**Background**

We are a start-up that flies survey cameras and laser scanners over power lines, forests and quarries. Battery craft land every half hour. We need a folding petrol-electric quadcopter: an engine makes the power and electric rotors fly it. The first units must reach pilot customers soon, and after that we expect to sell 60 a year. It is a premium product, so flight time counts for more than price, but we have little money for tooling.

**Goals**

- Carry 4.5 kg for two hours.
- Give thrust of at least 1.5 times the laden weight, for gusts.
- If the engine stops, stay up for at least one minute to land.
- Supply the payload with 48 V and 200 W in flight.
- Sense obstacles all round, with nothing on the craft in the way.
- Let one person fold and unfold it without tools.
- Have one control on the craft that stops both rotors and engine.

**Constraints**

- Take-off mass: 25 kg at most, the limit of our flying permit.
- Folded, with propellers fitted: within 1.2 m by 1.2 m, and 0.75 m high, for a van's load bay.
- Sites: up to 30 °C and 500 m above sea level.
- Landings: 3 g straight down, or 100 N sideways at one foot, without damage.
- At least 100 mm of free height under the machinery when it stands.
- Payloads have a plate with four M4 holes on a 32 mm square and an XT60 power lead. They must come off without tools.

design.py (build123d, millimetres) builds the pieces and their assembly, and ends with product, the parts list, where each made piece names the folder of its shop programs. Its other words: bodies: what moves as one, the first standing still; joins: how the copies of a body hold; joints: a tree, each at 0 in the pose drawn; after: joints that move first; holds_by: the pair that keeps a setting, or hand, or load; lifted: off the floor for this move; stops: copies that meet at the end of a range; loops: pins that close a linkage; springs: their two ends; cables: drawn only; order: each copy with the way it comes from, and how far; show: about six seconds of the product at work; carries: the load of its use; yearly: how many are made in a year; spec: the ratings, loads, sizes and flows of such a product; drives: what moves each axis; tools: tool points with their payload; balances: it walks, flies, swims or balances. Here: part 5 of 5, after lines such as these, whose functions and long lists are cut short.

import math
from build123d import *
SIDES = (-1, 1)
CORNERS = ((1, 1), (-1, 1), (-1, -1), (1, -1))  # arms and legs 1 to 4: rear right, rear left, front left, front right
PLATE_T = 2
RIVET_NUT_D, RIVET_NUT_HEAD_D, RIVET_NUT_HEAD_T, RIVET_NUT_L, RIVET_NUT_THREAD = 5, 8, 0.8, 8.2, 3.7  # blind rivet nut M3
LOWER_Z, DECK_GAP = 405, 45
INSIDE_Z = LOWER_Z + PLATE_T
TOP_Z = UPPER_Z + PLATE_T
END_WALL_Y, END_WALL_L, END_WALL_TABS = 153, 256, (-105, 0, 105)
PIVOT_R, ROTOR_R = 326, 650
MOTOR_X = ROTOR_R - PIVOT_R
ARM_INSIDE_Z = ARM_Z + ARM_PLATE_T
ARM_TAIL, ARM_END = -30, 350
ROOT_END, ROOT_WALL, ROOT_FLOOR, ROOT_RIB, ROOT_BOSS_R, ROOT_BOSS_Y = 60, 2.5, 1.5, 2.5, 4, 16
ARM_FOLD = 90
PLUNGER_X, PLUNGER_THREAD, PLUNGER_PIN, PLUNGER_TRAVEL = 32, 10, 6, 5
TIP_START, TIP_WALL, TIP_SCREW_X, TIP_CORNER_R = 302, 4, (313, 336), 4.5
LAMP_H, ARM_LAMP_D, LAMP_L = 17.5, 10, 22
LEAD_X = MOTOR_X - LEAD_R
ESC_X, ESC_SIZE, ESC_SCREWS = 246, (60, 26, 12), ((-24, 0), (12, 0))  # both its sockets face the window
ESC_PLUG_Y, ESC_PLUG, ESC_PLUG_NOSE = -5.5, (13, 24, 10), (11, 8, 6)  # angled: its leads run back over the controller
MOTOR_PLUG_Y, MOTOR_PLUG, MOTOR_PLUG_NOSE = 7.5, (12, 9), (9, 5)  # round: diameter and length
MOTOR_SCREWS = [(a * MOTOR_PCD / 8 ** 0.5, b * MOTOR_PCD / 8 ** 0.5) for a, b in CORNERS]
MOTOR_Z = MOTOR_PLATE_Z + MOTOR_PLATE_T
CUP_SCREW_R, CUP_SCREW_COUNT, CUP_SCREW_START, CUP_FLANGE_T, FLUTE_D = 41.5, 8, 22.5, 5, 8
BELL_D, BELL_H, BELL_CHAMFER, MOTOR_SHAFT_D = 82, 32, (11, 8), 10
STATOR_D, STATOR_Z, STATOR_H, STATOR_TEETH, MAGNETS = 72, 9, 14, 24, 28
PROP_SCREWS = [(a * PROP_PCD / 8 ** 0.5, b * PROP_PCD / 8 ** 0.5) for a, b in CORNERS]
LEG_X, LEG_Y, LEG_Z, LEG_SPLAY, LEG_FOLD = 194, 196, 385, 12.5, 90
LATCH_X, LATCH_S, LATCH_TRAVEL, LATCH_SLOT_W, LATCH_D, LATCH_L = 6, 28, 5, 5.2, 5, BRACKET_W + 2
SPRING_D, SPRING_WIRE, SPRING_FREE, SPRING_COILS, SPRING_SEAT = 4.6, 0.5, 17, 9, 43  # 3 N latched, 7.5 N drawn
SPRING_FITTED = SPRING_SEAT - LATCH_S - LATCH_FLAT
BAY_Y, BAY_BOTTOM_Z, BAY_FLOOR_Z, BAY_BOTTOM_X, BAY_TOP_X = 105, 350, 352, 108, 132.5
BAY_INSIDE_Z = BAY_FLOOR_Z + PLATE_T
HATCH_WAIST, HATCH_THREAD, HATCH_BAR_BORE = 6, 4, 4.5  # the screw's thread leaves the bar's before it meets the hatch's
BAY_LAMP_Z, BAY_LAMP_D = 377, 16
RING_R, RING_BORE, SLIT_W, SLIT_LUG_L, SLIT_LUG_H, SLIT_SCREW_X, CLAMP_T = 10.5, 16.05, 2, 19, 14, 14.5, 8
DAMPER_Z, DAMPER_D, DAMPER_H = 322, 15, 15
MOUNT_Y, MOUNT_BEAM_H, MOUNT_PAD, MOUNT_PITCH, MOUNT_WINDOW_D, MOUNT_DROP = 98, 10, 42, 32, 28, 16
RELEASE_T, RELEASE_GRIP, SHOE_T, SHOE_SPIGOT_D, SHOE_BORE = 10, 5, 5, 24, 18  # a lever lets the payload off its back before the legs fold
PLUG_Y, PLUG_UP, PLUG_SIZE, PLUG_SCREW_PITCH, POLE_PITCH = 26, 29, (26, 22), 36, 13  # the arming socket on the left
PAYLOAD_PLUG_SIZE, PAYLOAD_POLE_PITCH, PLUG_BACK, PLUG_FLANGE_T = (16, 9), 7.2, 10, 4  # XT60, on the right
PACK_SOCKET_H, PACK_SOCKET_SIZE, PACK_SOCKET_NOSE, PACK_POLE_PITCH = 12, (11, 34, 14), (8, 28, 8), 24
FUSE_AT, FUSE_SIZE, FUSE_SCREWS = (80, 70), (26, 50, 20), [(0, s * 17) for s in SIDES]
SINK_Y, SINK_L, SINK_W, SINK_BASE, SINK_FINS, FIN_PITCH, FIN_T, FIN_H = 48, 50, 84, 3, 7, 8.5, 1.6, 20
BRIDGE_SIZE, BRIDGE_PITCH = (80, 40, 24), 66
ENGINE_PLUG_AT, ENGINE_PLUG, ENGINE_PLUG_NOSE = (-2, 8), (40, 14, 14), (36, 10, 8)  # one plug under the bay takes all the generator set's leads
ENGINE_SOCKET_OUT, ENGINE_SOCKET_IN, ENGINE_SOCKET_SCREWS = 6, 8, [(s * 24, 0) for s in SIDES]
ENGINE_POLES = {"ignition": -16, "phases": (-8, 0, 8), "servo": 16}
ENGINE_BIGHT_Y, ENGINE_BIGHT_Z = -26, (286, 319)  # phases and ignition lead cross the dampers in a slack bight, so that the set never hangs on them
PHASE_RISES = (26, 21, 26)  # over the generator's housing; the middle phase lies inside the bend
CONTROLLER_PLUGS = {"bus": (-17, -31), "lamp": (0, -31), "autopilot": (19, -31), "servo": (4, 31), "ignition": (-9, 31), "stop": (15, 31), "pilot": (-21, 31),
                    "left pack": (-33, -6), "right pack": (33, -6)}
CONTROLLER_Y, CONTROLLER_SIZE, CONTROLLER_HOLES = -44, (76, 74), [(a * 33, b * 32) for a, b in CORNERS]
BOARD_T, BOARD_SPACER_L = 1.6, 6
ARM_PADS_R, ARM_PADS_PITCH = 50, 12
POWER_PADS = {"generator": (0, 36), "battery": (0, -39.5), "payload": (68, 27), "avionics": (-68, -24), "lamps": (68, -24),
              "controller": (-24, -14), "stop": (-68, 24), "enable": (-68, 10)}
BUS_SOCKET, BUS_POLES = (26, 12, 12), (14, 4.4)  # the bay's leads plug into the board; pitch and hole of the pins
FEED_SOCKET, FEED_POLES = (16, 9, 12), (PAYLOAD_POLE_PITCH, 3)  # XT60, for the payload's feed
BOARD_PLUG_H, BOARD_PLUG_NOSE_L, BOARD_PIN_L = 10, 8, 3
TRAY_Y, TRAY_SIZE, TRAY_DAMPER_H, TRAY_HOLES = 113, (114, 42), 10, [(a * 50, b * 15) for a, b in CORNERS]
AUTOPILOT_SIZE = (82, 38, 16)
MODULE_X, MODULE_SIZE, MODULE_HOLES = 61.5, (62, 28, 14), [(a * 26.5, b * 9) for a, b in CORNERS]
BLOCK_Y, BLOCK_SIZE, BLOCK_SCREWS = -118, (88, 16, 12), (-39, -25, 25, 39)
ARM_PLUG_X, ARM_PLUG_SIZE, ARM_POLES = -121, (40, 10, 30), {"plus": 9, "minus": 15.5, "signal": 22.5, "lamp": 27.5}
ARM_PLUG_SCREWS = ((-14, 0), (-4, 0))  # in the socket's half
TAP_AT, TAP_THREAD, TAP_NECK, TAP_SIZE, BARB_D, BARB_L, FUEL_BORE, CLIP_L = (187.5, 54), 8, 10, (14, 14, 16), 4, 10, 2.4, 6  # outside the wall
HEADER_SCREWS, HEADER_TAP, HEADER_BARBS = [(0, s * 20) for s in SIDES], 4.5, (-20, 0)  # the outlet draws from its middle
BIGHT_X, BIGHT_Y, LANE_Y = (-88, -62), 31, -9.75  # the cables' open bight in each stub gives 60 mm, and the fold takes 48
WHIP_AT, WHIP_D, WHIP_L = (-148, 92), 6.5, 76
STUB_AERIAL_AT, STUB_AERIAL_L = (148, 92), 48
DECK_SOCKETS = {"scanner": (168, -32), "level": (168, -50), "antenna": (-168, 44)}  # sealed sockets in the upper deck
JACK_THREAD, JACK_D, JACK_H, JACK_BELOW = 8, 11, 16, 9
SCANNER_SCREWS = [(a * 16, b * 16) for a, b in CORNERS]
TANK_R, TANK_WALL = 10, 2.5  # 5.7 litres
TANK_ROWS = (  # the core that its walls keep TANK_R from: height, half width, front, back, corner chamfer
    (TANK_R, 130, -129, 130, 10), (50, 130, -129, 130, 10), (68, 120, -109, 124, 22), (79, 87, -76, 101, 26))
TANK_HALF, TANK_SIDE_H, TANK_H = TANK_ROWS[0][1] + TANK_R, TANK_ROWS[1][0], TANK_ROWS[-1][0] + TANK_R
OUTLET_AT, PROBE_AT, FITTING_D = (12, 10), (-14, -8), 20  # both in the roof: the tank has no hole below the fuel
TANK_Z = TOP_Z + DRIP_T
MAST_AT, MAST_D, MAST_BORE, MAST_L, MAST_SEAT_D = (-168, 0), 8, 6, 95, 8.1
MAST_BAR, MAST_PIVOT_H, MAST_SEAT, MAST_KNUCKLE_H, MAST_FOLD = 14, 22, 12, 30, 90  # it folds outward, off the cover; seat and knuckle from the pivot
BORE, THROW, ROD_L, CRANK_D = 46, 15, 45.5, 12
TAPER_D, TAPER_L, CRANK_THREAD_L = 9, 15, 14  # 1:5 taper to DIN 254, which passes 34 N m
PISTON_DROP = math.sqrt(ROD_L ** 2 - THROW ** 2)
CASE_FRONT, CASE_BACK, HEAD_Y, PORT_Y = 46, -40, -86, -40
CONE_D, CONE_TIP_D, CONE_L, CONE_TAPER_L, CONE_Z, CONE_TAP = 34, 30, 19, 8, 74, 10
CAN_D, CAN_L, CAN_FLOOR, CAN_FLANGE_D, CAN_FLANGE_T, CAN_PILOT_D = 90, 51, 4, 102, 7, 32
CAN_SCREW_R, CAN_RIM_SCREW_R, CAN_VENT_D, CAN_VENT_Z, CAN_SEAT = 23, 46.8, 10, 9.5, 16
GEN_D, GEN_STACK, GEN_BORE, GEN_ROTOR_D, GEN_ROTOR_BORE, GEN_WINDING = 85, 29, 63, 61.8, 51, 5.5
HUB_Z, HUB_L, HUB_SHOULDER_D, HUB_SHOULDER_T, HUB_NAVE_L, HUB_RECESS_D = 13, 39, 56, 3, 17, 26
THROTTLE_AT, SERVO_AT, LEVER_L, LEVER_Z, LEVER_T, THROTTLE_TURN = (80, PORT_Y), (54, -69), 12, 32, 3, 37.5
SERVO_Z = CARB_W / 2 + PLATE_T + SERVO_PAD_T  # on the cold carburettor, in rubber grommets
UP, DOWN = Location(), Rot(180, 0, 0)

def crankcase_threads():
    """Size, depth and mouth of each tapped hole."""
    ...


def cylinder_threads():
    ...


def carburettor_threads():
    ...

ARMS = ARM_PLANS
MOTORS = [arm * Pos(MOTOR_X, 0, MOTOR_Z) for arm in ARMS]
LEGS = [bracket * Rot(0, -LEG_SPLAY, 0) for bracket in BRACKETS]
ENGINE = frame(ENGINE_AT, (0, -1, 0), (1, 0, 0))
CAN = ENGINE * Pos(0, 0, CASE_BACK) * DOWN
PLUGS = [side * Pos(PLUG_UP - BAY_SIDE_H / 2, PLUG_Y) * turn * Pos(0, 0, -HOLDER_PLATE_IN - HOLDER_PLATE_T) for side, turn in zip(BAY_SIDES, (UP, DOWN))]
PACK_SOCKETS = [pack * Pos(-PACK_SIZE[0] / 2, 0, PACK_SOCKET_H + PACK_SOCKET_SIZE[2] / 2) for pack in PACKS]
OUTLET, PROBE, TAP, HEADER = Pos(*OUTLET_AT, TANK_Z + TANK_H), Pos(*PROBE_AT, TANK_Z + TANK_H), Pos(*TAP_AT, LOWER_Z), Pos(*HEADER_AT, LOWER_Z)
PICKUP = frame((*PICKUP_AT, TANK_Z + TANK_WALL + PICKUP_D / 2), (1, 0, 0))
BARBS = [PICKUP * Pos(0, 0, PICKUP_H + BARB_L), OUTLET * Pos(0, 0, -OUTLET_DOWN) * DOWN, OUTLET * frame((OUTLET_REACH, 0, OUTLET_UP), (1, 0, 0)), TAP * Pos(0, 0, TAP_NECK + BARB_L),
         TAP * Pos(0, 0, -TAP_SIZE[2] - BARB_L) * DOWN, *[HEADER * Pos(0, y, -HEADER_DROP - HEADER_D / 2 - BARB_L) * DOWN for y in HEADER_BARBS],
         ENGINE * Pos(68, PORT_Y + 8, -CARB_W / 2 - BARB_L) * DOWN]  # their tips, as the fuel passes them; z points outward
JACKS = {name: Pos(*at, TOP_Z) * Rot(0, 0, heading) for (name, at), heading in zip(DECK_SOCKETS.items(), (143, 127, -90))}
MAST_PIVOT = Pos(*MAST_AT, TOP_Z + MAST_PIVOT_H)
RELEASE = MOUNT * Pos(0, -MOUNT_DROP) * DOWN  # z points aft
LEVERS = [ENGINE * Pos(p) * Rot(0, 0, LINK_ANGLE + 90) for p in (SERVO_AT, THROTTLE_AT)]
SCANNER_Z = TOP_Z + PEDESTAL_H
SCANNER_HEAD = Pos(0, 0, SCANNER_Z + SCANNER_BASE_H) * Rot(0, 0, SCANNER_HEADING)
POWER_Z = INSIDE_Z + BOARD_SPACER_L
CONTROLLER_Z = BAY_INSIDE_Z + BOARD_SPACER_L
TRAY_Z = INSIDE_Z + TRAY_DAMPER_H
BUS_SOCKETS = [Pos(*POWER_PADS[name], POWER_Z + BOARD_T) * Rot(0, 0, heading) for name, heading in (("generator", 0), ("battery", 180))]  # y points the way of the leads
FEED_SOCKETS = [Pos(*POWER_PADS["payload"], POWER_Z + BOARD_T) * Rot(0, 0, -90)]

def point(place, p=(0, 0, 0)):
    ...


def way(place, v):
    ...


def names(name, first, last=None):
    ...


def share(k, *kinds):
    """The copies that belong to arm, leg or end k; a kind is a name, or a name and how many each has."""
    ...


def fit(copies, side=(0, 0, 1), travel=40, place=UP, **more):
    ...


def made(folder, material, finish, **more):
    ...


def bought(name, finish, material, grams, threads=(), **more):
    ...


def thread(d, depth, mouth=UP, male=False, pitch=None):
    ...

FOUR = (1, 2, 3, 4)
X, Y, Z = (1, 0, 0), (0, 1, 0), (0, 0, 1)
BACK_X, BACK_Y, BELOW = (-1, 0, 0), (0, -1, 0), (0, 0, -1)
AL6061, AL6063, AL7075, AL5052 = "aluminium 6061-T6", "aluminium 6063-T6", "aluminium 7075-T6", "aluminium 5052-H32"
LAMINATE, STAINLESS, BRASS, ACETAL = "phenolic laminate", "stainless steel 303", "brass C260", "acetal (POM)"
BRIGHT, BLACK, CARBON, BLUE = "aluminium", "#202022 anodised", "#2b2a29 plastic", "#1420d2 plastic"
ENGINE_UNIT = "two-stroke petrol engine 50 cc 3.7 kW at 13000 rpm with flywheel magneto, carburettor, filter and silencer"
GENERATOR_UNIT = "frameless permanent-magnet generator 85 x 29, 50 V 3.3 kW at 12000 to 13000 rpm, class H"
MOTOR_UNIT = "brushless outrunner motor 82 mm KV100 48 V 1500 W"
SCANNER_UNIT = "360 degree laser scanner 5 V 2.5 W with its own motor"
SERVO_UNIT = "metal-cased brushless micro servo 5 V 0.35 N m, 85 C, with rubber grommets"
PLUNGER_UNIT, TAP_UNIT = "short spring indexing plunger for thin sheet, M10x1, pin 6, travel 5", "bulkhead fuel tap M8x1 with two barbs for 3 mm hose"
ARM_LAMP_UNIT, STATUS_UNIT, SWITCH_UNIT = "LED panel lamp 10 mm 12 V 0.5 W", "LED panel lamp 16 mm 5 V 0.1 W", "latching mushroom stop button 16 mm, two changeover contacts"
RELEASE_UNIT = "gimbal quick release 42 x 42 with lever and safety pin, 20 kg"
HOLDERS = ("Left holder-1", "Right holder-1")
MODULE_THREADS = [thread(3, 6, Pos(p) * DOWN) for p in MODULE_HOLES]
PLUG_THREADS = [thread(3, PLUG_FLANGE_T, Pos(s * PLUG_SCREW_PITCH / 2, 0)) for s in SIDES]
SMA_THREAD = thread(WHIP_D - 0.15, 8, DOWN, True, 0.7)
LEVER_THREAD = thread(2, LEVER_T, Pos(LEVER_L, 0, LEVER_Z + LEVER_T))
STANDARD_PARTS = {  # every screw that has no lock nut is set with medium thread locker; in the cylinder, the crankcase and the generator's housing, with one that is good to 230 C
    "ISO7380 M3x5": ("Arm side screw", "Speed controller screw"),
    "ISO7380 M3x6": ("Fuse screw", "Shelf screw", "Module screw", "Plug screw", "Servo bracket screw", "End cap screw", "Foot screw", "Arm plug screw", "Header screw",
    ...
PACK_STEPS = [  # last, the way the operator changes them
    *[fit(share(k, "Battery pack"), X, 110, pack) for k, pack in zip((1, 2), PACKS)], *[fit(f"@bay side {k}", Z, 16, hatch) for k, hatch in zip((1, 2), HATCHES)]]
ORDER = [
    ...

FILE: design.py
    {"group": "cover", "steps": [{"put": ["Cover-1"]}, fit("Filler collar-1", Z, 10), fit(share(1, "Scanner base", "Scanner head", ("Scanner lens", 2)), Z, 10),
                                 fit(names("Scanner screw", 1, 4), BELOW, 140)]},
    fit("@cover", Z, 125), fit(names("Cover screw", 1, 4), Z, 110),
    {"group": "mast", "steps": [{"put": ["Mast knuckle-1"]}, fit("Mast-1", Z, 30), fit("Satellite antenna-1", Z, 15)]}, fit("@mast", Z, 20), fit("Wing screw-1", Y, 20),
    fit(names("Propeller hub", 1, 4), Z, 32), fit([*names("Clockwise propeller", 1, 2), *names("Anticlockwise propeller", 1, 2)], Z, 15),
    fit(names("Propeller clamp", 1, 4), Z, 10), fit(names("Propeller screw", 1, 16), Z, 40), *PACK_STEPS]

# 48 V bus: generator (66 A at 50 V), three sleeved 6 mm2 phases through the engine's plug, rectifier (100 A; 18 W into its sink), a plug on the power board.
#   A laden hover takes 54 A, and the avionics 1; the other 11 A are for the payload and the packs' charge. At 30 C and 500 m the set gives 59 A and the hover takes 57.
#   Two 6S packs float on it in series at 49.8 V, through 6 mm2 leads, 100 A contacts, a second plug on the board and a shunt: they add 60 A at full throttle, or carry
#   the hover alone for a minute and a half. Between the packs lie the 80 A fuse and the arming socket on the left. Each pack balances its own cells.
# Rotors 1 to 4: a power switch on the board, a 4 mm2 pair through the plug in the stub and an open bight at the fold, a 60 A speed controller (31 A peak),
#   three plugged phases to the motor, one two-core signal lead from the autopilot to the controller's isolated input.
#   The switches come on when the autopilot arms through the stop button's first contact, and then hold themselves on the board, whatever lead breaks.
#   They open when that contact changes over, when the autopilot sends the radio stop's code down the enable lead, or when the bus goes dead.
# Payload: 48 V, fused at 10 A, through a third plug on the board to the XT60 socket on the right, which the arming plug doesn't fit.
# 12 V, 2 A from the lamp converter (fused at 2 A on the bus): the block, and from it the four arm lamps.
# 5 V, 6 A from the avionics converter (fused at 2 A on the bus): autopilot, and from it radio, receiver, and through the deck's sockets satellite antenna,
#   scanner and level probe. The autopilot reports the fuel, and turns home at 1 litre.
# 5 V, 3 A on the generator controller (fused at 2 A on the bus): status lamp, ignition relay and, through the engine's plug, the throttle servo. It reads the bus,
#   the engine's speed, the packs' current and their thermistors, and throttles so that they charge with 5 A at most.
#   The relay's break contact earths the magneto. Its coil runs through the stop button's second contact and the arming plug's pilot pins, and drops
#   if the autopilot sends the radio stop's code, the 5 V fails, the processor hangs, or the throttle doesn't shut: at 12 A of charge or 53 V for seconds on end, or at 57 V at once.
# On each board, only sockets with the same pin-out share a series and a pin count; those of the stop button, the arming plug's pilot pins and the ignition latch.
# Fuel: clunk, outlet in the tank's roof, tap and header tank under the right ledge, carburettor; 3 mm bore, 2.2 litres an hour. What leaks runs off in the drip tray.


def on_bodies(corners):
    """A corner is a point of the frame, or (body, point)."""
    bodies, points = zip(*[c if isinstance(c[0], str) else ("frame", c) for c in corners])
    return bodies, [Vector(*p) for p in points]


def lead(d, finish, *corners):
    """A cable along straight runs, bent at each corner."""
    bodies, points = on_bodies(corners)
    runs = [(b - a).normalized() for a, b in zip(points, points[1:])]
    through = [(bodies[0], points[0], runs[0])]
    for body, corner, before, after in zip(bodies[1:], points[1:], runs, runs[1:]):
        reach = max(2, BEND * d * math.tan(math.radians(before.get_angle(after)) / 2))
        through += [(body, corner - before * reach, before), (body, corner + after * reach, after)]
    through.append((bodies[-1], points[-1], runs[-1]))
    return {"d": d, "finish": finish, "through": [[body, [round(c, 2) for c in p], [round(c, 3) for c in v]] for body, p, v in through]}


def twin(*corners, lean=1):
    """A red and a black core side by side; the red one lies above, and to the right or left."""
    bodies, points = on_bodies(corners)
    cores = []
    for colour, shift in ((RED, Vector(0.7 * lean, 0, 0.7)), (DARK, Vector(-0.7 * lean, 0, -0.7))):
        beside = [p + shift for p in points]
        for end, inner in ((0, 1), (-1, -2)):  # both cores end flush on their terminals
            run = (points[inner] - points[end]).normalized()
            beside[end] -= run * shift.dot(run)
        cores.append(lead(1.3, colour, *zip(bodies, beside)))
    return cores


def arm_leads(k):
    (a, b), arm, body = CORNERS[k - 1], ARMS[k - 1], f"arm {k}"

    def stub(*points):
        return [point(arm, p) for p in points]

    def inside(*points):
        return [(body, point(arm, p)) for p in points]

    def fold(z):
        """From the plug through an open bight, and past the pivot's column."""
        return [*stub((plug_out, LANE_Y, z), (BIGHT_X[0], LANE_Y, z), (BIGHT_X[0], BIGHT_Y, z), (BIGHT_X[1], BIGHT_Y, z), (BIGHT_X[1], LANE_Y, z)),
                *inside((ARM_TAIL, LANE_Y, z), (ROOT_END + 10, LANE_Y, z))]

    pad, plug_in, plug_out = ARM_PADS_R - PIVOT_R, ARM_PLUG_X - ARM_PLUG_SIZE[0] / 2, ARM_PLUG_X + ARM_PLUG_SIZE[0] / 2
    plus, minus, signal, light = (INSIDE_Z + height for height in ARM_POLES.values())
    esc_end, esc_z, esc_top = ESC_X + ESC_SIZE[0] / 2, ARM_INSIDE_Z + ESC_SIZE[2] / 2, ARM_INSIDE_Z + ESC_SIZE[2]
    over_plug, lamp_z, pilot_y, block_x = ARM_INSIDE_Z + ESC_PLUG[1] + 3, ARM_INSIDE_Z + LAMP_H, TRAY_Y + 6 * b, a * (24 - 8 * b)
    leads = []
    for side, colour, z, descent in ((1, RED, plus, ((-236, 6, 431), (-195, 4, plus), (-160, LANE_Y, plus))), (-1, DARK, minus, ((-222, -6, 431), (-175, LANE_Y, minus)))):
        y, pole_y = side * ARM_PADS_PITCH / 2, ESC_PLUG_Y + side * 3.5
        leads += [lead(4, colour, *stub((pad, y, POWER_TOP), (pad, y, 431), *descent, (plug_in, LANE_Y, z))),
                  lead(4, colour, *fold(z), *inside((130, pole_y, z), (190, pole_y, esc_top + 3.5), (esc_end, pole_y, esc_top + 3.5)))]
    return [*leads,
            lead(2.5, DARK, (a * AUTOPILOT_SIZE[0] / 2, pilot_y, 431), (a * 68, pilot_y, 431), *[(a * 68, 60, 440), (a * 68, -70, 440)] * (b < 0),
                 *stub((-175, LANE_Y, 440), (-162, LANE_Y, 440), (-147, LANE_Y, signal), (plug_in, LANE_Y, signal))),
            lead(2.5, DARK, *fold(signal), *inside((190, ESC_PLUG_Y, esc_top + 9), (esc_end, ESC_PLUG_Y, esc_top + 9))),
            *twin((block_x, BLOCK_Y, INSIDE_Z + BLOCK_SIZE[2]), (block_x, BLOCK_Y, 446), *[(a * 78, -70, 446), (a * 78, 70, 446)] * (b > 0),
                  *stub((-175, LANE_Y, 446), (-160, LANE_Y, 446), (-146, LANE_Y, light), (plug_in, LANE_Y, light)), lean=-a),
            *twin(*fold(light), *inside((190, LANE_Y, over_plug), (esc_end + ESC_PLUG[2] + 3, LANE_Y, over_plug), (TIP_START + 2, LANE_Y, lamp_z), (MOTOR_X - 3, 0, lamp_z),
                                        (ARM_END + PLATE_T - LAMP_L, 0, lamp_z)), lean=-a),
            *[lead(3.2, DARK, *inside((esc_end + MOTOR_PLUG[1], MOTOR_PLUG_Y + y, esc_z - x), (LEAD_X - 3.5 + x, y, esc_z - x), (LEAD_X - 3.5 + x, y, MOTOR_Z + STATOR_Z - 2)))
              for y, x in TREFOIL]]


def on_power(name, dx=0, dy=0, z=None):
    return POWER_PADS[name][0] + dx, POWER_PADS[name][1] + dy, z or POWER_TOP


def on_controller(name, z=None):
    return CONTROLLER_PLUGS[name][0], CONTROLLER_Y + CONTROLLER_PLUGS[name][1], z or CONTROLLER_Z + BOARD_T


def on_plug(socket, size, x, out=0):
    """Where a lead leaves a plug of the power board, or a point beyond."""
    return point(socket, (x, size[1] / 2 + out, size[2] + BOARD_PLUG_H / 2))


def engine_pole(x, z):
    return ENGINE_PLUG_AT[0] + x, ENGINE_PLUG_AT[1], z


def engine_bight(x, low=ENGINE_BIGHT_Z[0]):
    """The corners of a lead's bight over the crankcase, and its way up into a pole of the engine's plug."""
    high = ENGINE_BIGHT_Z[1]
    return [*[(ENGINE_PLUG_AT[0] + x, ENGINE_BIGHT_Y, z) for z in (low, high)], engine_pole(x, high), engine_pole(x, PLUG_BOTTOM)]


def pole(side, up, inward=0, across=0):
    """A terminal of the left (0) or right (1) panel socket, so far up the slope, or a point inward of it."""
    return point(PLUGS[side], (up, across, -PLUG_BACK - inward))


def pack_pole(side, rear, z=None):
    """The front (-1), the rear (1) or the thermistor's (0) terminal of the left (0) or right (1) pack's socket, or a point above it."""
    x, y, top = point(PACK_SOCKETS[side], (-PACK_SOCKET_SIZE[0] / 2, 0, PACK_SOCKET_SIZE[2] / 2))
    return x, y + rear * PACK_POLE_PITCH / 2, z or top


def over_tank(y, down_to):
    """The corners of a way over the tank's right shoulder, and down its side."""
    rows = [Vector(0, TANK_ROWS[-1][0]), *[Vector(half, z) for z, half, *_ in TANK_ROWS[::-1]]]
    normals = [Vector(a.Y - b.Y, b.X - a.X).normalized() for a, b in zip(rows, rows[1:])]
    corners = [p + (m + n) * ((TANK_R + 3.2) / (1 + m.dot(n))) for p, m, n in zip(rows[1:], normals, normals[1:])]
    return [*[(p.X, y, TANK_Z + p.Y) for p in corners], (corners[-1].X, y, down_to)]


def jack(name, out=0):
    """Where the lead leaves a deck socket's plug, or a point beyond."""
    return point(JACKS[name], (JACK_D / 2 + 2 + out, 0, JACK_H - 4))


def to_autopilot(name, x, *corners):
    """From under a deck socket along the lower deck."""
    at = DECK_SOCKETS[name]
    return lead(2.5, DARK, (*at, TOP_Z - JACK_BELOW), (*at, 411), *[(*p, 411) for p in corners], (x, 82, PILOT_Z), (x, PILOT_FRONT, PILOT_Z))


def hose(start, *corners, end):
    """From barb to barb."""
    return lead(5, DARK, point(BARBS[start]), *corners, point(BARBS[end]))


RED, DARK, BEND = "red rubber", "black rubber", 3.2  # bends in diameters
TREFOIL = ((-1.9, 1.1), (0, -2.2), (1.9, 1.1))  # three phases in a bundle
PLUG_BOTTOM, SOCKET_TOP = BAY_FLOOR_Z - ENGINE_SOCKET_OUT - ENGINE_PLUG[2], BAY_INSIDE_Z + ENGINE_SOCKET_IN
IGNITION_EXIT = point(ENGINE, (-22, 52, -24))
POWER_TOP, FUSE_TOP, SWITCH_BACK = POWER_Z + BOARD_T, BAY_INSIDE_Z + FUSE_SIZE[2], BAY_Y + PLATE_T - LAMP_L
FUSE_FRONT, FUSE_REAR = ((FUSE_AT[0], FUSE_AT[1] + s * 17) for s in SIDES)
PILOT_FRONT, PILOT_BACK, PILOT_Z = TRAY_Y - AUTOPILOT_SIZE[1] / 2, TRAY_Y + AUTOPILOT_SIZE[1] / 2, TRAY_Z + PLATE_T + 5
MODULE_FACE, MODULE_MIDDLE, MODULE_END = END_WALL_Y - PLATE_T / 2 - MODULE_SIZE[2], END_WALL_Y - 8, MODULE_X - MODULE_SIZE[0] / 2
BRIDGE_TOP, BRIDGE_FRONT = BAY_INSIDE_Z + SINK_BASE + BRIDGE_SIZE[2], SINK_Y - BRIDGE_SIZE[1] / 2
CABLES = [
    *[cable for k in FOUR for cable in arm_leads(k)],
    *[lead(3.8, DARK, point(CAN, (dx, 3 - GEN_D / 2, CAN_VENT_Z + dy)), point(CAN, (dx, -CAN_D / 2 - rise, CAN_VENT_Z + dy)), *engine_bight(x))
      for (dx, dy), rise, x in zip(TREFOIL, PHASE_RISES, ENGINE_POLES["phases"])],
    *[lead(3.8, DARK, engine_pole(x, SOCKET_TOP), engine_pole(x, 375), (ENGINE_PLUG_AT[0] + x, BRIDGE_FRONT, 375)) for x in ENGINE_POLES["phases"]],
    *[lead(4.5, colour, (x, SINK_Y + 17, BRIDGE_TOP), on_plug(BUS_SOCKETS[0], BUS_SOCKET, x, 23), on_plug(BUS_SOCKETS[0], BUS_SOCKET, x))
      for colour, x in ((RED, -BUS_POLES[0] / 2), (DARK, BUS_POLES[0] / 2))],
    *[lead(4.5, colour, pack_pole(side, -1), pack_pole(side, -1, 391), (*on_plug(BUS_SOCKETS[1], BUS_SOCKET, x, 21)[:2], LOWER_Z), on_plug(BUS_SOCKETS[1], BUS_SOCKET, x, 21),
           on_plug(BUS_SOCKETS[1], BUS_SOCKET, x)) for colour, side, x in ((RED, 1, -BUS_POLES[0] / 2), (DARK, 0, BUS_POLES[0] / 2))],
    lead(4.5, RED, pack_pole(0, 1), pack_pole(0, 1, 396), (-48.5, PLUG_Y, 392), pole(0, -POLE_PITCH / 2, 18), pole(0, -POLE_PITCH / 2)),
    lead(4.5, RED, pole(0, POLE_PITCH / 2), pole(0, POLE_PITCH / 2, 18), (-55, FUSE_FRONT[1], 400), (0, FUSE_FRONT[1], 393), (*FUSE_FRONT, 391), (*FUSE_FRONT, FUSE_TOP)),
    lead(4.5, RED, (*FUSE_REAR, FUSE_TOP), (*FUSE_REAR, 399), (48.5, FUSE_REAR[1], 399), pack_pole(1, 1, 399), pack_pole(1, 1)),
    *[lead(3, colour, pole(1, s * PAYLOAD_POLE_PITCH / 2), pole(1, s * PAYLOAD_POLE_PITCH / 2, 12 - 3 * s),
           on_plug(FEED_SOCKETS[0], FEED_SOCKET, s * FEED_POLES[0] / 2, 20 + 4 * s), on_plug(FEED_SOCKETS[0], FEED_SOCKET, s * FEED_POLES[0] / 2)) for colour, s in ((RED, 1), (DARK, -1))],
    *[core for s, pad in ((-1, "avionics"), (1, "lamps")) for core in twin(on_power(pad), on_power(pad, z=423), (s * 62, -60, 423), (s * 62, -MODULE_FACE, 421))],
    *twin((MODULE_END, -MODULE_MIDDLE, 419), (10, -MODULE_MIDDLE, 416), (10, BLOCK_Y - BLOCK_SIZE[1] / 2, 416)),
    *[lead(2.5, DARK, (s * MODULE_END, MODULE_MIDDLE, PILOT_Z), (s * 15, MODULE_MIDDLE, PILOT_Z), (s * 15, PILOT_BACK, PILOT_Z)) for s in SIDES],
    lead(2.5, DARK, (-84, -MODULE_FACE, 424), (-84, 44, 423), (-52, 78, PILOT_Z), (-36, 78, PILOT_Z), (-36, PILOT_FRONT, PILOT_Z)),
    *[lead(2.5, DARK, (s * 88, MODULE_FACE, 431), (s * 88, 126, 431), (*at, 431), (*at, LOWER_Z + 8)) for s, at in zip(SIDES, (WHIP_AT, STUB_AERIAL_AT))],
    lead(2.5, DARK, *[("mast", point(MAST_PIVOT, p)) for p in ((5, 8, MAST_SEAT + MAST_L), (5, 8, 48), (0, 27, 18))], jack("antenna", 9.5), jack("antenna")),
    lead(2.5, DARK, (0, 0, SCANNER_Z), (0, 0, TANK_Z + TANK_H + 3.2), (20, -13, TANK_Z + TANK_H + 3.2), *over_tank(-13, jack("scanner")[2]), jack("scanner")),
    lead(2.5, DARK, point(PROBE, (0, -9, 5)), point(PROBE, (0, -18, 5)), (40, -20, TANK_Z + TANK_H + 3.2), *over_tank(-16.5, jack("level")[2]), jack("level")),
    to_autopilot("antenna", -20, (-110, 58), (-20, 66)), to_autopilot("scanner", 36, (112, 64), (36, 68)), to_autopilot("level", 30, (108, 58), (30, 62)),
    lead(2.5, DARK, (-4, SWITCH_BACK, BAY_LAMP_Z), (-4, 74, BAY_LAMP_Z), (-12, 74, 400), (-14, 72, 425), on_power("stop", 18, 18, 425), on_power("stop", z=425), on_power("stop")),  # three cores
    *twin((4, SWITCH_BACK, BAY_LAMP_Z), (4, 79, BAY_LAMP_Z), (14, 73, 386), on_controller("stop", 386), on_controller("stop")),
    *twin((-28, PILOT_FRONT, 430), (-28, 80, 430), (-30, 66, 437), on_power("enable", 10, 0, 437), on_power("enable", z=437), on_power("enable")),
    *twin(pole(0, 0, 0, -7), pole(0, 0, 8, -7), (-70, 16, 384), (-21, 16, 384), on_controller("pilot", 384), on_controller("pilot")),
    *[core for side, name in enumerate(("left pack", "right pack")) for core in twin(pack_pole(side, 0), pack_pole(side, 0, 387), on_controller(name, 387), on_controller(name))],
    *twin((0, -SWITCH_BACK, BAY_LAMP_Z), on_controller("lamp", BAY_LAMP_Z), on_controller("lamp")),
    lead(3, DARK, on_power("controller"), on_power("controller", z=440), on_controller("bus", 440), on_controller("bus")),  # four cores: supply and shunt
    lead(2.5, DARK, on_controller("autopilot"), on_controller("autopilot", 386), (22, 76, 386), (22, 76, PILOT_Z), (22, PILOT_FRONT, PILOT_Z)),
    lead(2.5, DARK, point(ENGINE, (*SERVO_AT, SERVO_Z - 16)), point(ENGINE, (*SERVO_AT, -28)), (34, 6, 296), *[engine_pole(ENGINE_POLES["servo"], z) for z in (322, PLUG_BOTTOM)]),
    lead(2.5, DARK, IGNITION_EXIT, (ENGINE_PLUG_AT[0] + ENGINE_POLES["ignition"], *IGNITION_EXIT[1:]), *engine_bight(ENGINE_POLES["ignition"], IGNITION_EXIT[2])),
    *[lead(2.5, DARK, *[engine_pole(ENGINE_POLES[name], z) for z in (SOCKET_TOP, 374)], on_controller(name, 374), on_controller(name)) for name in ("servo", "ignition")],
    lead(4, DARK, point(ENGINE, (-40, 45, -29)), (-50, 26, 290), (-58, 30, 255), (-52, 40, 205), (20, 40, 178), (20, 40, 150), point(ENGINE, (0, HEAD_Y - 36, -1.8))),  # to the spark plug
    hose(0, (OUTLET_AT[0], *point(PICKUP)[1:]), (*OUTLET_AT, point(PICKUP)[2]), end=1),
    hose(2, point(BARBS[2], (0, 0, 6)), (64, 14, TANK_Z + TANK_H + 3.2), *over_tank(14, TOP_Z + 18), (*TAP_AT, TOP_Z + 18), end=3),
    hose(4, (*TAP_AT, 340), point(BARBS[5], (0, 0, 18)), end=5),
    hose(6, point(BARBS[6], (0, 0, 32)), (108, 28, 316), (62, 24, 290), point(BARBS[7], (0, 0, 19)), end=7)]

product = {
    "name": "Hybrid petrol-electric quadcopter",
    "yearly": 60,
    "pieces": {
        "Lower deck": made("lower_deck", AL7075, BRIGHT), "Upper deck": made("upper_deck", AL7075, BLACK), "Stub plate": made("stub_plate", AL7075, BRIGHT),
        "Stub bulkhead": made("stub_bulkhead", AL7075, BLACK), "Right doubler": made("right_doubler", AL7075, BLACK), "Left doubler": made("left_doubler", AL7075, BLACK),
        "Deck post": made("deck_post", AL6061, BLACK), "End wall": made("end_wall", LAMINATE, CARBON), "Side wall": made("side_wall", LAMINATE, CARBON),
        "Stop post": made("stop_post", AL7075, BLACK), "Hatch bar": made("hatch_bar", AL6061, BLACK), "Rear guard": made("rear_guard", AL5052, BRIGHT),
        "Shelf cheek": made("shelf_cheek", AL7075, BLACK), "Shelf rod": made("shelf_rod", AL7075, BLACK), "Autopilot tray": made("autopilot_tray", LAMINATE, CARBON),
        "Power board": made("power_board", "FR4", "green plastic"), "Generator controller": made("generator_controller", "FR4", "green plastic"),
        "Bay end": made("bay_end", LAMINATE, CARBON), "Bay side": made("bay_side", LAMINATE, CARBON), "Bay floor": made("bay_floor", LAMINATE, CARBON),
        "Bay hanger": made("bay_hanger", AL6061, BLACK), "Rail hanger": made("rail_hanger", AL6061, BLACK), "Rail clamp": made("rail_clamp", AL6061, BLACK),
        "Rail": made("rail", AL6061, BLACK), "Heat sink": made("heat_sink", AL6063, BLACK),
        "Fan cowl": made("fan_cowl", AL6061, BRIGHT), "Fan guard": made("fan_guard", AL5052, BRIGHT), "Starter cone": made("starter_cone", AL7075, BLACK),
        "Cylinder shroud": made("cylinder_shroud", AL5052, BRIGHT), "Generator housing": made("generator_housing", AL6061, BRIGHT),
        "Generator hub": made("generator_hub", AL7075, BRIGHT), "Front cradle": made("front_cradle", AL6061, BRIGHT), "Rear cradle": made("rear_cradle", AL6061, BRIGHT),
        "Servo bracket": made("servo_bracket", AL5052, BRIGHT), "Throttle link": made("throttle_link", BRASS, "brass"), "Stack ring": made("stack_ring", AL6061, BRIGHT),
        "Tank": made("tank", "HDPE", "#e8e6dc plastic"), "Drip tray": made("drip_tray", "HDPE", "#e8e6dc plastic"), "Payload mount": made("payload_mount", AL6061, BRIGHT),
        "Left holder": made("left_holder", "PA12", "#1d1d1f plastic"), "Right holder": made("right_holder", "PA12", "#1d1d1f plastic"),
        "Cover": made("cover", "PA12", "#1d1d1f plastic"), "Mast foot": made("mast_foot", AL6061, BLACK), "Mast knuckle": made("mast_knuckle", AL6061, BLACK), "Mast": made("mast", AL7075, BLACK),
        "Arm floor": made("arm_floor", AL7075, BRIGHT), "Arm top": made("arm_top", AL7075, BLACK), "Arm side": made("arm_side", AL7075, BLACK),
        "Ported side": made("ported_side", AL7075, BLACK), "End cap": made("end_cap", LAMINATE, CARBON), "Arm root": made("arm_root", AL7075, BLACK),
        "Lock plate": made("lock_plate", AL7075, BLACK), "Arm post": made("arm_post", AL6061, BLACK), "Arm tip": made("arm_tip", AL6061, BLACK),
        "Motor spacer": made("motor_spacer", AL6061, BLACK), "Motor plate": made("motor_plate", AL7075, BLACK), "Motor cup": made("motor_cup", "PA12", "#4b4946 plastic"),
        "Propeller hub": made("propeller_hub", AL6061, BLACK), "Propeller clamp": made("propeller_clamp", AL6061, BLACK),
        "Leg bracket": made("leg_bracket", AL7075, BLACK), "Leg socket": made("leg_socket", AL7075, BLACK), "Leg tube": made("leg_tube", AL6061, BLACK),
        "Tube core": made("tube_core", ACETAL, "black plastic"), "Foot": made("foot", AL6061, BRIGHT), "Latch bar": made("latch_bar", STAINLESS, "stainless steel"),
        "Latch knob": made("latch_knob", AL6061, "#d03020 anodised"), "Latch spring": made("latch_spring", "stainless steel 304", "stainless steel"),

        **{name: {"bought": standard, "finish": "stainless steel"} for standard, kinds in STANDARD_PARTS.items() for name in kinds},
        "Arm pivot": bought("shoulder screw ISO 7379 8 x 50, M6", "blackened steel", "steel", 26, [thread(6, 11, male=True)]),
        "Leg pivot": bought("shoulder screw ISO 7379 6 x 30, M5", "blackened steel", "steel", 10, [thread(5, 9.5, male=True)]),
        "Link screw": bought("shoulder screw 3 x 1.7, M2", "stainless steel", "stainless steel", 0.4, [thread(2, LEVER_T, male=True)]),
        "Stop pin": bought("slotted spring pin ISO 8752 5 x 30, heavy duty, 17.54 kN", "blackened steel", "spring steel 51CrV4", 2.9),
        "Disc spring": bought("disc spring DIN 2093 A, 12.5 x 6.2 x 0.7, 660 N", "blackened steel", "spring steel 51CrV4", 0.51),
        "Friction washer": bought("flanged polymer bush 6 x 7 x 6, flange 11 x 0.5", "black plastic", "PA6", 0.1),
        "Spring seat": bought("sintered bronze bush 3 x 6 x 4", "bronze", "sintered bronze", 0.56),
        "Stop buffer": bought("polyurethane sleeve 8 x 12 x 45, 80 Shore A", "black rubber", "TPU", 3.4),
        "Catch pin": bought("shoulder screw 5 x 25, M4", "blackened steel", "steel", 6, [thread(4, CLAMP_T, male=True)]),
        "Catch sleeve": bought("rubber sleeve 5 x 10 x 24", "black rubber", "rubber NBR", 1.7), "Catch washer": bought("washer ISO 7093 5.3 x 15 x 1.2", "stainless steel", "stainless steel", 1.5),
        "Rivet nut": bought("blind rivet nut M3, flat head, sheet 0.5-2, steel", "zinc steel", "zinc steel", 0.9, [thread(3, RIVET_NUT_THREAD, Pos(0, 0, -RIVET_NUT_L) * DOWN)]),
        "Wing screw": bought("wing screw M4 x 16, DIN 316, zinc steel", "zinc steel", "steel", 4, [thread(4, 16, male=True)]),
        "Hatch screw": bought("slotted knurled thumb screw DIN 465 M3 x 10, waisted to be captive", "blackened steel", "stainless steel", 3.6, [thread(3, HATCH_THREAD, Pos(0, 0, -HATCH_WAIST), True)]),
        "Pack pad": bought("self-adhesive sponge pad 20 x 40 x 3", "black rubber", "foam", 0.4),
        "Hub nut": bought("all-metal lock nut ISO 7042 M8", "zinc steel", "steel", 5.5, [thread(8, 8, DOWN)]),
        "Rail plug": bought("ribbed tube plug 16 x 1", "black plastic", "LDPE", 1), "Lead bush": bought("nylon cable bush 20 x 18", "black plastic", "PA6", 0.4),
        "Deck bush": bought("nylon cable bush 8 x 6", "black plastic", "PA6", 0.2), "Port bush": bought("nylon cable bush 14 x 12, flange 22", "black plastic", "PA6", 0.5),
        "Phase bush": bought("silicone cable bush 10 x 8.6, 200 C", "black rubber", "silicone", 0.3),
        "Filler collar": bought("grommet 48 x 40 x 2", "black rubber", "rubber NBR", 5),
        "Pivot shim": bought("shim ring DIN 988 8 x 14 x 1", "steel", "steel", 0.8),
        "Pivot bush": bought("flanged polymer bush 8 x 10 x 10", "#4a4a48 plastic", ACETAL, 0.6),
        "Plunger body": bought(PLUNGER_UNIT, "stainless steel", "stainless steel", 14, [thread(PLUNGER_THREAD, 7, male=True, pitch=1)]),
        "Plunger knob": bought(PLUNGER_UNIT, "black plastic", "stainless steel", 9),
        "Plunger nut": bought("thin nut ISO 8675 M10x1", "stainless steel", "stainless steel", 5, [thread(PLUNGER_THREAD, 5, DOWN, pitch=1)]),
        "Power board spacer": bought("hexagon standoff M3 x 6, tapped through", "brass", "brass", 1, [thread(3, BOARD_SPACER_L, DOWN)]),
        "Controller spacer": bought("nylon spacer 3.2 x 6 x 6", "white plastic", "PA6", 0.15), "Guard spacer": bought("aluminium spacer 3.2 x 6 x 6", BRIGHT, "aluminium", 0.3),
        "Tray damper": bought("silicone gel bobbin mount 10 x 10, 0.3 N/mm, two M4 studs", "black rubber", "silicone", 4,  # 17 Hz; the rotors turn at 34 to 62
                              [thread(4, 10, male=True), thread(4, 10, Pos(0, 0, TRAY_DAMPER_H) * DOWN, True)]),
        "Engine damper": bought("silicone bobbin mount 15 x 15, 60 Shore A, 200 C, M4 stud and M4 nut", "black rubber", "silicone", 7,  # the cradles bring it the set's heat
                                [thread(4, 10, male=True), thread(4, 4.5, Pos(0, 0, DAMPER_H))]),
        "Fuel tap": bought(TAP_UNIT, BLACK, "aluminium", 10, [thread(TAP_THREAD, TAP_NECK, DOWN, True, 1)]), "Tap lever": bought(TAP_UNIT, "black plastic", ACETAL, 1),
        "Tap nut": bought("thin nut ISO 8675 M8x1", "stainless steel", "stainless steel", 3, [thread(TAP_THREAD, 4, DOWN, pitch=1)]),
        "Hose clip": bought("spring hose clip 6 mm", "stainless steel", "stainless steel", 0.4),  # drawn in one with the hose's end that it squeezes
        "Fuel pickup": bought("felt fuel clunk 18 mm", "brass", "brass", 28),
        "Header tank": bought("air trap 60 ml with two barbs for 3 mm hose and a bleed screw", BLACK, "aluminium", 35, [thread(3, HEADER_TAP, Pos(p)) for p in HEADER_SCREWS]),
        "Payload release": bought(RELEASE_UNIT, BLACK, "aluminium", 36),
        "Payload shoe": bought(RELEASE_UNIT, BLACK, "aluminium", 25, [thread(4, SHOE_T, Pos(a * MOUNT_PITCH / 2, b * MOUNT_PITCH / 2) * DOWN) for a, b in CORNERS]),
        "Tank strap": bought("hook-and-loop strap 20 x 800", "black fabric", "fabric", 12, flexible=True),
        "Filler cap": bought("expanding fuel bung 25 mm with a two-way vent, 2 kPa", "black rubber", "rubber NBR", 17),
        "Tank outlet": bought("fuel elbow with two barbs in a push-in NBR bush, 20 mm", "black rubber", "rubber NBR", 5),
        "Level probe": bought("ultrasonic fuel level sensor to 100 mm, 5 V 0.05 W, in a push-in NBR bush, 20 mm", "black rubber", "rubber NBR", 10),

        "Autopilot": bought("flight controller with inertial unit, 5 V 2.5 W", "black plastic", "ABS", 75),
        "Radio": bought("telemetry radio 900 MHz 5 V 4 W", "black plastic", "aluminium", 30, MODULE_THREADS),
        "Receiver": bought("control receiver 2.4 GHz 5 V 0.5 W", "black plastic", "ABS", 20, MODULE_THREADS),
        "Lamp converter": bought("DC converter 60 V to 12 V 2 A", "black plastic", "aluminium", 40, MODULE_THREADS),
        "Avionics converter": bought("DC converter 60 V to 5 V 6 A", "black plastic", "aluminium", 40, MODULE_THREADS),
        "Lamp block": bought("12 V distribution block, six ways, 10 A", "black plastic", "PA6", 25, [thread(3, 6, Pos(x, 0) * DOWN) for x in BLOCK_SCREWS]),
        "Arm plug": bought("keyed plug and socket, two poles 60 V 45 A and four signal poles", "#e8b800 plastic", "PA6", 17, [thread(3, 6, Pos(p) * DOWN) for p in ARM_PLUG_SCREWS]),
        "Bus socket": bought("keyed board socket, two poles 60 V 100 A", "#e8b800 plastic", "brass", 11), "Bus plug": bought("keyed angled plug, two poles 60 V 100 A", "#e8b800 plastic", "PA6", 11),
        "Feed socket": bought("XT60 board socket, 60 V 30 A", "#e8b800 plastic", "brass", 4), "Feed plug": bought("XT60 angled plug, 60 V 30 A", "#e8b800 plastic", "PA6", 4),
        "Engine socket": bought("keyed panel socket with brass nuts, three poles 100 V 80 A and six signal poles", "black plastic", "PA6-GF30", 24,
                                [thread(3, PLUG_FLANGE_T, Pos(x, y, -ENGINE_SOCKET_OUT - PLATE_T)) for x, y in ENGINE_SOCKET_SCREWS]),
        "Engine plug": bought("keyed latching plug, three poles 100 V 80 A and six signal poles", "black plastic", "PA6-GF30", 21),
        "Controller plug": bought("keyed angled plug with crimped contacts, two poles 60 V 45 A and two signal poles", "black plastic", "PA6", 7),
        "Motor plug": bought("keyed round plug 12 mm, three poles 60 V 45 A", "black plastic", "PA6", 5),

        "Panel plug": bought("anti-spark panel socket 60 V 110 A with two pilot pins, brass nuts and its loop plug", "#e8b800 plastic", "PA6", 28, PLUG_THREADS),
        "Payload socket": bought("XT60 panel socket with brass nuts, 60 V 30 A", "#e8b800 plastic", "PA6", 7, PLUG_THREADS),
        "Battery pack": bought("hard-case slide-in LiPo pack 6S 22.2 V 2200 mAh 70C with balancer, protection and thermistor", "#30343c plastic", "ABS", 385),
        "Pack socket": bought("blind-mating battery contacts, two poles 60 V 100 A and two signal poles", "black plastic", "PA6", 12),
        "Deck socket": bought("sealed panel socket M8, six poles, with its angled plug", "black plastic", "PA6", 5, [thread(JACK_THREAD, JACK_BELOW, male=True, pitch=0.5)]),
        "Socket nut": bought("panel nut M8x0.5", "brass", "brass", 1, [thread(JACK_THREAD, 2, DOWN, pitch=0.5)]),
        "Battery fuse": bought("MIDI fuse 58 V 80 A in a covered holder", "black plastic", "PA6-GF30", 35, [thread(3, 6, Pos(p) * DOWN) for p in FUSE_SCREWS]),
        "Rectifier": bought("three-phase ideal-diode bridge rectifier 100 V 100 A, 2 mOhm", "black plastic", "aluminium", 150),
        "Speed controller": bought("brushless speed controller 60 V 60 A with an isolated input and both sockets at one end", "black plastic", "aluminium", 55,
                                   [thread(3, 6, Pos(p) * DOWN) for p in ESC_SCREWS]),
        "Whip antenna": bought("900 MHz whip on an SMA bulkhead socket", "black plastic", "TPE", 12, [SMA_THREAD]),
        "Receiver antenna": bought("2.4 GHz whip on an SMA bulkhead socket", "black plastic", "TPE", 8, [SMA_THREAD]),
        "Whip nut": bought("SMA bulkhead nut 1/4-36", "brass", "brass", 0.5, [thread(WHIP_D - 0.15, 2, DOWN, pitch=0.7)]),
        "Satellite antenna": bought("GNSS receiver with compass 5 V 0.5 W", "black plastic", "ABS", 50),
        "Scanner base": bought(SCANNER_UNIT, "#c9cbce paint", "aluminium", 130, [thread(3, 8, Pos(p) * DOWN) for p in SCANNER_SCREWS]),
        "Scanner head": bought(SCANNER_UNIT, "#17171a paint", "ABS", 125), "Scanner lens": bought(SCANNER_UNIT, BLUE, "glass", 4),
        "Status lamp": bought(STATUS_UNIT, "black plastic", "aluminium", 8, [thread(BAY_LAMP_D, LAMP_L, male=True, pitch=1)]), "Status lens": bought(STATUS_UNIT, BLUE, "PC", 1),
        "Safety switch": bought(SWITCH_UNIT, "black plastic", "aluminium", 12, [thread(BAY_LAMP_D, LAMP_L, male=True, pitch=1)]), "Safety button": bought(SWITCH_UNIT, "red plastic", "PC", 3),
        "Panel nut": bought("panel nut M16x1", "brass", "brass", 2, [thread(BAY_LAMP_D, 2.5, DOWN, pitch=1)]),
        "Arm lamp": bought(ARM_LAMP_UNIT, BRIGHT, "aluminium", 4, [thread(ARM_LAMP_D, LAMP_L, male=True, pitch=0.75)]), "Arm lens": bought(ARM_LAMP_UNIT, BLUE, "PC", 0.3),
        "Lamp nut": bought("panel nut M10x0.75", "brass", "brass", 1, [thread(ARM_LAMP_D, 2, DOWN, pitch=0.75)]),

        "Motor base": bought(MOTOR_UNIT, BLACK, "aluminium", 50, [thread(4, 8, Pos(p) * DOWN) for p in MOTOR_SCREWS]),
        "Motor stator": bought(MOTOR_UNIT, "steel", "steel", 140), "Motor winding": bought(MOTOR_UNIT, "copper", "copper", 75), "Motor bearing": bought(MOTOR_UNIT, "steel", "steel", 9),
        "Motor bell": bought(MOTOR_UNIT, "#504e4b paint", "aluminium", 137, [thread(3, 7, Pos(x, y, BELL_H)) for x, y in PROP_SCREWS]),
        "Clockwise propeller": bought("carbon propeller 32 x 11 clockwise, balanced to 3 g mm", CARBON, "carbon fibre", 112),
        "Anticlockwise propeller": bought("carbon propeller 32 x 11 anticlockwise, balanced to 3 g mm", CARBON, "carbon fibre", 112),
        "Crankcase": bought(ENGINE_UNIT, BRIGHT, "aluminium", 530, [thread(*hole) for hole in crankcase_threads()]),
        "Cylinder": bought(ENGINE_UNIT, BRIGHT, "aluminium", 370, [thread(*hole) for hole in cylinder_threads()]),
        "Heat insulator": bought(ENGINE_UNIT, "black plastic", "bakelite", 10),
        "Crankshaft": bought(ENGINE_UNIT, "steel", "steel", 345, [thread(8, CONE_TAP, Pos(0, 0, CONE_Z - 1) * DOWN, True), thread(8, CRANK_THREAD_L, Pos(0, 0, CASE_BACK - HUB_Z - TAPER_L), True)]),
        "Flywheel": bought(ENGINE_UNIT, "#6a6a6c paint", "aluminium", 220), "Main bearing": bought(ENGINE_UNIT, "steel", "steel", 21),
        "Crank seal": bought(ENGINE_UNIT, "black rubber", "rubber FKM", 4), "Connecting rod": bought(ENGINE_UNIT, "steel", "steel", 40),
        "Piston": bought(ENGINE_UNIT, BRIGHT, "aluminium", 72), "Spark plug": bought(ENGINE_UNIT, "brass", "steel", 20),
        "Plug insulator": bought(ENGINE_UNIT, "white paint", "ceramic", 4), "Silencer": bought(ENGINE_UNIT, "#77787a paint", "steel", 240),
        "Carburettor": bought(ENGINE_UNIT, BRIGHT, "aluminium", 170, [thread(*hole) for hole in carburettor_threads()]), "Throttle": bought(ENGINE_UNIT, "steel", "steel", 8, [LEVER_THREAD]),
        "Air filter": bought(ENGINE_UNIT, "#e01018 plastic", "PP", 25), "Ignition": bought(ENGINE_UNIT, "#3a3a3c plastic", "PBT-GF30", 120),
        "Generator stack": bought(GENERATOR_UNIT, "steel", "steel", 366), "Generator winding": bought(GENERATOR_UNIT, "copper", "copper", 195),
        "Generator rotor": bought(GENERATOR_UNIT, "steel", "steel", 214), "Key": bought("parallel key DIN 6885 A 3 x 3 x 10", "steel", "steel", 0.7),
        "Servo": bought(SERVO_UNIT, BLACK, "aluminium", 22), "Servo grommet": bought(SERVO_UNIT, "black rubber", "rubber NBR", 0.1),
        "Servo horn": bought(SERVO_UNIT, BLACK, "aluminium", 2, [LEVER_THREAD])},
    "bodies": {
        "frame": ["Lower deck-1"],
        **{f"arm {k}": share(k, "Arm floor", "Arm top", "Arm side", "Ported side", "Arm root", ("Pivot bush", 2), "Lock plate", ("Lock screw", 4), ("Arm post", 4),
                             ("Arm floor screw", 6), ("Arm top screw", 6), ("Arm side screw", 8), "Arm tip", "End cap", ("End cap screw", 4), "Arm lamp", "Arm lens", "Lamp nut",
                             "Port bush", "Speed controller", ("Speed controller screw", 2), "Controller plug", "Motor plug",
                             ("Motor spacer", 4), "Motor plate", ("Lead bush", 2), "Motor cup", ("Cup screw", CUP_SCREW_COUNT), ("Motor screw", 4), "Motor base",
                             "Motor stator", "Motor winding", ("Motor bearing", 2)) for k in FOUR},
        **{f"plunger {k}": share(k, "Plunger knob") for k in FOUR},
        **{f"rotor {k}": [*share(k, "Motor bell", "Propeller hub", "Propeller clamp", ("Propeller screw", 4)),
                          f"{'Clockwise' if k % 2 else 'Anticlockwise'} propeller-{(k + 1) // 2}"] for k in FOUR},
        **{f"leg {k}": share(k, "Leg socket", ("Friction washer", 2), "Latch spring", "Spring seat", "Leg tube", "Tube core", ("Tube bolt", 2), ("Tube nut", 2), "Foot", "Foot screw") for k in FOUR},
        **{f"latch {k}": share(k, "Latch bar", "Guide pin", ("Latch knob", 2), ("Knob stud", 2)) for k in FOUR},
        "crank": share(1, "Crankshaft", "Flywheel", "Starter cone", "Key", "Generator hub", "Generator rotor", "Hub washer", "Hub nut"),
        "rod": ["Connecting rod-1"], "piston": ["Piston-1"], "horn": ["Servo horn-1", "Link screw-1"], "throttle": ["Throttle-1", "Link screw-2"],
        "link": ["Throttle link-1"], "scanner": share(1, "Scanner head", ("Scanner lens", 2)), "mast": share(1, "Mast knuckle", "Mast", "Satellite antenna"),
        "tap": ["Tap lever-1"]},  # the safety button's own stroke is left out
    "joins": [
        *[["Bay floor-1", end, "glue"] for end in names("Bay end", 1, 2)],  # epoxy, like all that follows up to the lenses
        *[[c, f"{plate}-{k}", "glue"] for k in FOUR for plate in ("Arm floor", "Arm top") for c in share(k, "Arm side", "Ported side", "Arm tip")],
        *[[c, deck, "glue"] for deck in ("Lower deck-1", "Upper deck-1") for c in share(1, ("Stub plate", 8), ("Stub bulkhead", 4), ("End wall", 2), ("Side wall", 2))],  # a closed box
        *[[c, "Lower deck-1", "glue"] for c in share(1, ("Right doubler", 2), ("Left doubler", 2))],
        *[[f"Stub bulkhead-{k}", c, "glue"] for k in FOUR for c in (*share(k, ("Stub plate", 2)), f"{'Right' if k % 2 else 'Left'} doubler-{(k + 1) // 2}")],
        *[[f"Port bush-{k}", f"Ported side-{k}", "glue"] for k in FOUR],
        *[[f"Pack socket-{k}", holder, "glue"] for k, holder in zip((1, 2), HOLDERS)], ["Mast-1", "Mast knuckle-1", "glue"], ["Satellite antenna-1", "Mast-1", "glue"],
        ["Status lens-1", "Status lamp-1", "glue"], *[[f"Arm lens-{k}", f"Arm lamp-{k}", "glue"] for k in FOUR],  # bonded in by the lamps' maker
        ["Autopilot-1", "Autopilot tray-1", "glue"],  # foam tape, which peels off
        *[[f"Pack pad-{k}", f"Bay side-{k}", "glue"] for k in (1, 2)], ["Drip tray-1", "Upper deck-1", "rests"], ["Phase bush-1", "Generator housing-1", "glue"],
        *[[bush, c, "glue"] for k in FOUR for bush, c in zip(share(k, ("Lead bush", 2)), share(k, "Arm top", "Motor plate"))], ["Deck bush-1", "Upper deck-1", "glue"],
        *[["Generator stack-1", "Generator housing-1", join] for join in ("press", "glue")],  # shrunk on at 150 C over retaining compound, which is good to 230 C and fills the seat when it is hot
        ["Generator rotor-1", "Generator hub-1", "glue"],  # retaining compound, good to 200 C; heat tightens this seat
        ["Tank outlet-1", "Tank-1", "snap"], ["Level probe-1", "Tank-1", "snap"], ["Filler collar-1", "Cover-1", "snap"],
        ["Fuel pickup-1", "Tank-1", "rests"],  # it slides on its hose to wherever the fuel lies
        ["Filler cap-1", "Tank-1", "snap"],  # a turn of its knob swells it under the mouth
        *[[f"Hose clip-{k + 1}", f"{c}-1", "clamp"] for k, c in enumerate(("Fuel pickup", "Tank outlet", "Tank outlet", "Fuel tap", "Fuel tap", "Header tank", "Header tank", "Carburettor"))],
        *[[c, f"Speed controller-{k}", "press"] for k in FOUR for c in share(k, "Motor plug", "Controller plug")],  # a plug's sprung contacts grip, and a hand pulls it out
        *[[f"{kind} plug-{k}", f"{kind} socket-{k}", "press"] for kind, k in (("Bus", 1), ("Bus", 2), ("Feed", 1), ("Engine", 1))],
        *[[c, "Power board-1", "solder"] for c in share(1, ("Bus socket", 2), "Feed socket")],
        *[["Payload mount-1", c, "clamp"] for c in names("Rail", 1, 2)],
        *[[f"{kind}-{k}", f"Rail-{rail}", join] for kind, join, rails in (("Rail hanger", "clamp", (1, 2, 2, 1)), ("Rail clamp", "clamp", (1, 2, 1, 2)), ("Rail plug", "press", (1, 2, 2, 1)))
          for k, rail in zip(FOUR, rails)],
        *[[c, "Upper deck-1", "crimp"] for c in names("Rivet nut", 1, 4)],
        *[[f"Tank strap-{k}", c, "tie"] for k in (1, 2) for c in ("Tank-1", "Upper deck-1")],
        *[[c, f"Leg socket-{k}", "press"] for k in FOUR for c in share(k, ("Friction washer", 2), "Spring seat")], *[[f"Guide pin-{k}", f"Latch bar-{k}", "press"] for k in FOUR],
        *[[c, f"Arm root-{k}", "press"] for k in FOUR for c in share(k, ("Pivot bush", 2))], *[[f"Stop pin-{k}", f"Leg bracket-{k}", "press"] for k in FOUR]],
    "joints": [
        *[joint for k, arm, leg, motor in zip(FOUR, ARMS, LEGS, MOTORS) for joint in (
            {"name": f"plunger {k}", "type": "slide", "on": "frame", "moves": f"plunger {k}", "at": point(arm, (PLUNGER_X, 0, TOP_Z)), "axis": Z, "range": [0, PLUNGER_TRAVEL]},
            {"name": f"arm {k}", "type": "hinge", "on": "frame", "moves": f"arm {k}", "at": point(arm, (0, 0, ARM_INSIDE_Z)), "axis": Z, "range": [0, ARM_FOLD],
             "after": {f"plunger {k}": PLUNGER_TRAVEL}, "holds_by": [f"Plunger knob-{k}", f"Lock plate-{k}"]},
            {"name": f"rotor {k}", "type": "hinge", "on": f"arm {k}", "moves": f"rotor {k}", "at": point(motor, (0, 0, STATOR_Z)), "axis": Z},
            {"name": f"leg {k}", "type": "hinge", "on": "frame", "moves": f"leg {k}", "at": point(leg), "axis": way(leg, Y), "range": [0, LEG_FOLD],
             "after": {f"latch {k}": LATCH_TRAVEL}, "lifted": True,
             "holds_by": [f"Latch bar-{k}", f"Leg bracket-{k}"]},  # standing; folded, the sprung friction washers hold it
            {"name": f"latch {k}", "type": "slide", "on": f"leg {k}", "moves": f"latch {k}", "at": point(leg, (LATCH_X, 0, -LATCH_S)), "axis": way(leg, BELOW), "range": [0, LATCH_TRAVEL]})],
        {"name": "engine", "type": "hinge", "on": "frame", "moves": "crank", "at": point(ENGINE), "axis": way(ENGINE, BELOW)},  # clockwise from the front
        {"name": "big end", "type": "hinge", "on": "crank", "moves": "rod", "at": point(ENGINE, (THROW, 0, 0)), "axis": way(ENGINE, Z)},
        {"name": "piston", "type": "slide", "on": "frame", "moves": "piston", "at": point(ENGINE, (0, -PISTON_DROP, 0)), "axis": BELOW,
         "range": [round(ROD_L + s * THROW - PISTON_DROP + s * 0.01, 2) for s in SIDES]},
        {"name": "servo", "type": "hinge", "on": "frame", "moves": "horn", "at": point(LEVERS[0], (0, 0, LEVER_Z)), "axis": way(ENGINE, Z), "range": [-THROTTLE_TURN, THROTTLE_TURN]},
        {"name": "link", "type": "hinge", "on": "horn", "moves": "link", "at": point(LEVERS[0], (LEVER_L, 0, LEVER_Z + LEVER_T)), "axis": way(ENGINE, Z)},
        {"name": "throttle", "type": "hinge", "on": "frame", "moves": "throttle", "at": point(LEVERS[1]), "axis": way(ENGINE, Z)},
        {"name": "fuel tap", "type": "hinge", "on": "frame", "moves": "tap", "at": point(TAP, (0, 0, -TAP_SIZE[2] / 2)), "axis": X, "range": [0, 90], "holds_by": ["Tap lever-1", "Fuel tap-1"]},
        {"name": "mast", "type": "hinge", "on": "frame", "moves": "mast", "at": point(MAST_PIVOT), "axis": BACK_Y, "range": [0, MAST_FOLD], "holds_by": ["Mast knuckle-1", "Mast foot-1"]},
        {"name": "scanner", "type": "hinge", "on": "frame", "moves": "scanner", "at": point(SCANNER_HEAD), "axis": Z}],
    "loops": [{"between": ["rod", "piston"], "at": point(ENGINE, (0, -PISTON_DROP, 0)), "axis": way(ENGINE, Z)},
              {"between": ["link", "throttle"], "at": point(LEVERS[1], (LEVER_L, 0, LEVER_Z + LEVER_T)), "axis": way(ENGINE, Z)}],
    "stops": [{"joint": "mast", "at": at, "between": ["Mast knuckle-1", "Mast foot-1"]} for at in (0, MAST_FOLD)] + [stop for k in FOUR for stop in (
        *[{"joint": f"arm {k}", "at": at, "between": [f"Arm floor-{k}", f"Stop buffer-{k}"]} for at in (0, ARM_FOLD)],
        {"joint": f"leg {k}", "at": 0, "between": [f"Leg socket-{k}", f"Stop pin-{k}"]}, {"joint": f"leg {k}", "at": LEG_FOLD, "between": [f"Leg socket-{k}", f"Leg bracket-{k}"]},
        *[{"joint": f"latch {k}", "at": at, "between": [f"Latch bar-{k}", f"Leg socket-{k}"]} for at in (0, LATCH_TRAVEL)])],
    "springs": [{"copy": f"Latch spring-{k}", "from": [f"leg {k}", point(leg, (LATCH_X, 0, -SPRING_SEAT))],
                 "to": [f"latch {k}", point(leg, (LATCH_X, 0, SPRING_FITTED - SPRING_SEAT))]} for k, leg in zip(FOUR, LEGS)],
    "drives": [
        *[{"joint": f"rotor {k}", "by": [f"Motor base-{k}", f"Motor bell-{k}"], "rated": 2.5, "peak": 4, "speed": 24000} for k in FOUR],
        {"joint": "engine", "by": ["Crankcase-1", "Crankshaft-1"], "rated": 2.7, "peak": 2.8, "speed": 78000},
        {"joint": "servo", "by": ["Servo-1", "Servo horn-1"], "rated": 0.12, "peak": 0.35, "speed": 600},
        {"joint": "scanner", "by": ["Scanner base-1", "Scanner head-1"], "rated": 0.01, "peak": 0.02, "speed": 1980}],
    "tools": [{"on": "Payload shoe-1", "at": point(RELEASE, (0, 0, RELEASE_T + SHOE_T)), "payload_kg": 4.5}],
    "carries": [{"on": ["Payload shoe-1"], "newtons": 45}],
    "balances": True,
    "cables": CABLES,
    "order": ORDER,
    "show": [
        {"move": {"servo": 30, "engine": 720}, "seconds": 1}, {"light": True, "seconds": 0.3},
        {"move": {"engine": 2880, "scanner": 720, **{f"rotor {k}": 1440 * (-1) ** k for k in FOUR}}, "seconds": 2.5, "steady": True},
        {"move": {"servo": -30, "fuel tap": 90, **{f"plunger {k}": PLUNGER_TRAVEL for k in FOUR}, **{f"latch {k}": LATCH_TRAVEL for k in FOUR}}, "seconds": 0.4},
        {"move": {**{f"arm {k}": ARM_FOLD for k in FOUR}, **{f"leg {k}": LEG_FOLD for k in FOUR}}, "seconds": 1.2},
        {"move": {**{f"arm {k}": 0 for k in FOUR}, **{f"leg {k}": 0 for k in FOUR}}, "seconds": 1.2},
        {"move": {"fuel tap": 0, **{f"plunger {k}": 0 for k in FOUR}, **{f"latch {k}": 0 for k in FOUR}}, "seconds": 0.3}],
    "spec": {"grams": 13500,
             "volts": 48, "watts": 2700, "hot": {"Silencer-1": 350, "Cylinder-1": 210, "Crankcase-1": 150, "Carburettor-1": 50},
             "loads": [{"on": "Motor plate-1", "newtons": 95, "way": Z},  # a rotor's full thrust
                       {"on": "Payload shoe-1", "newtons": 45, "way": BELOW, "at": [0, 175, 250]}]},  # a gimbal on its bracket
}
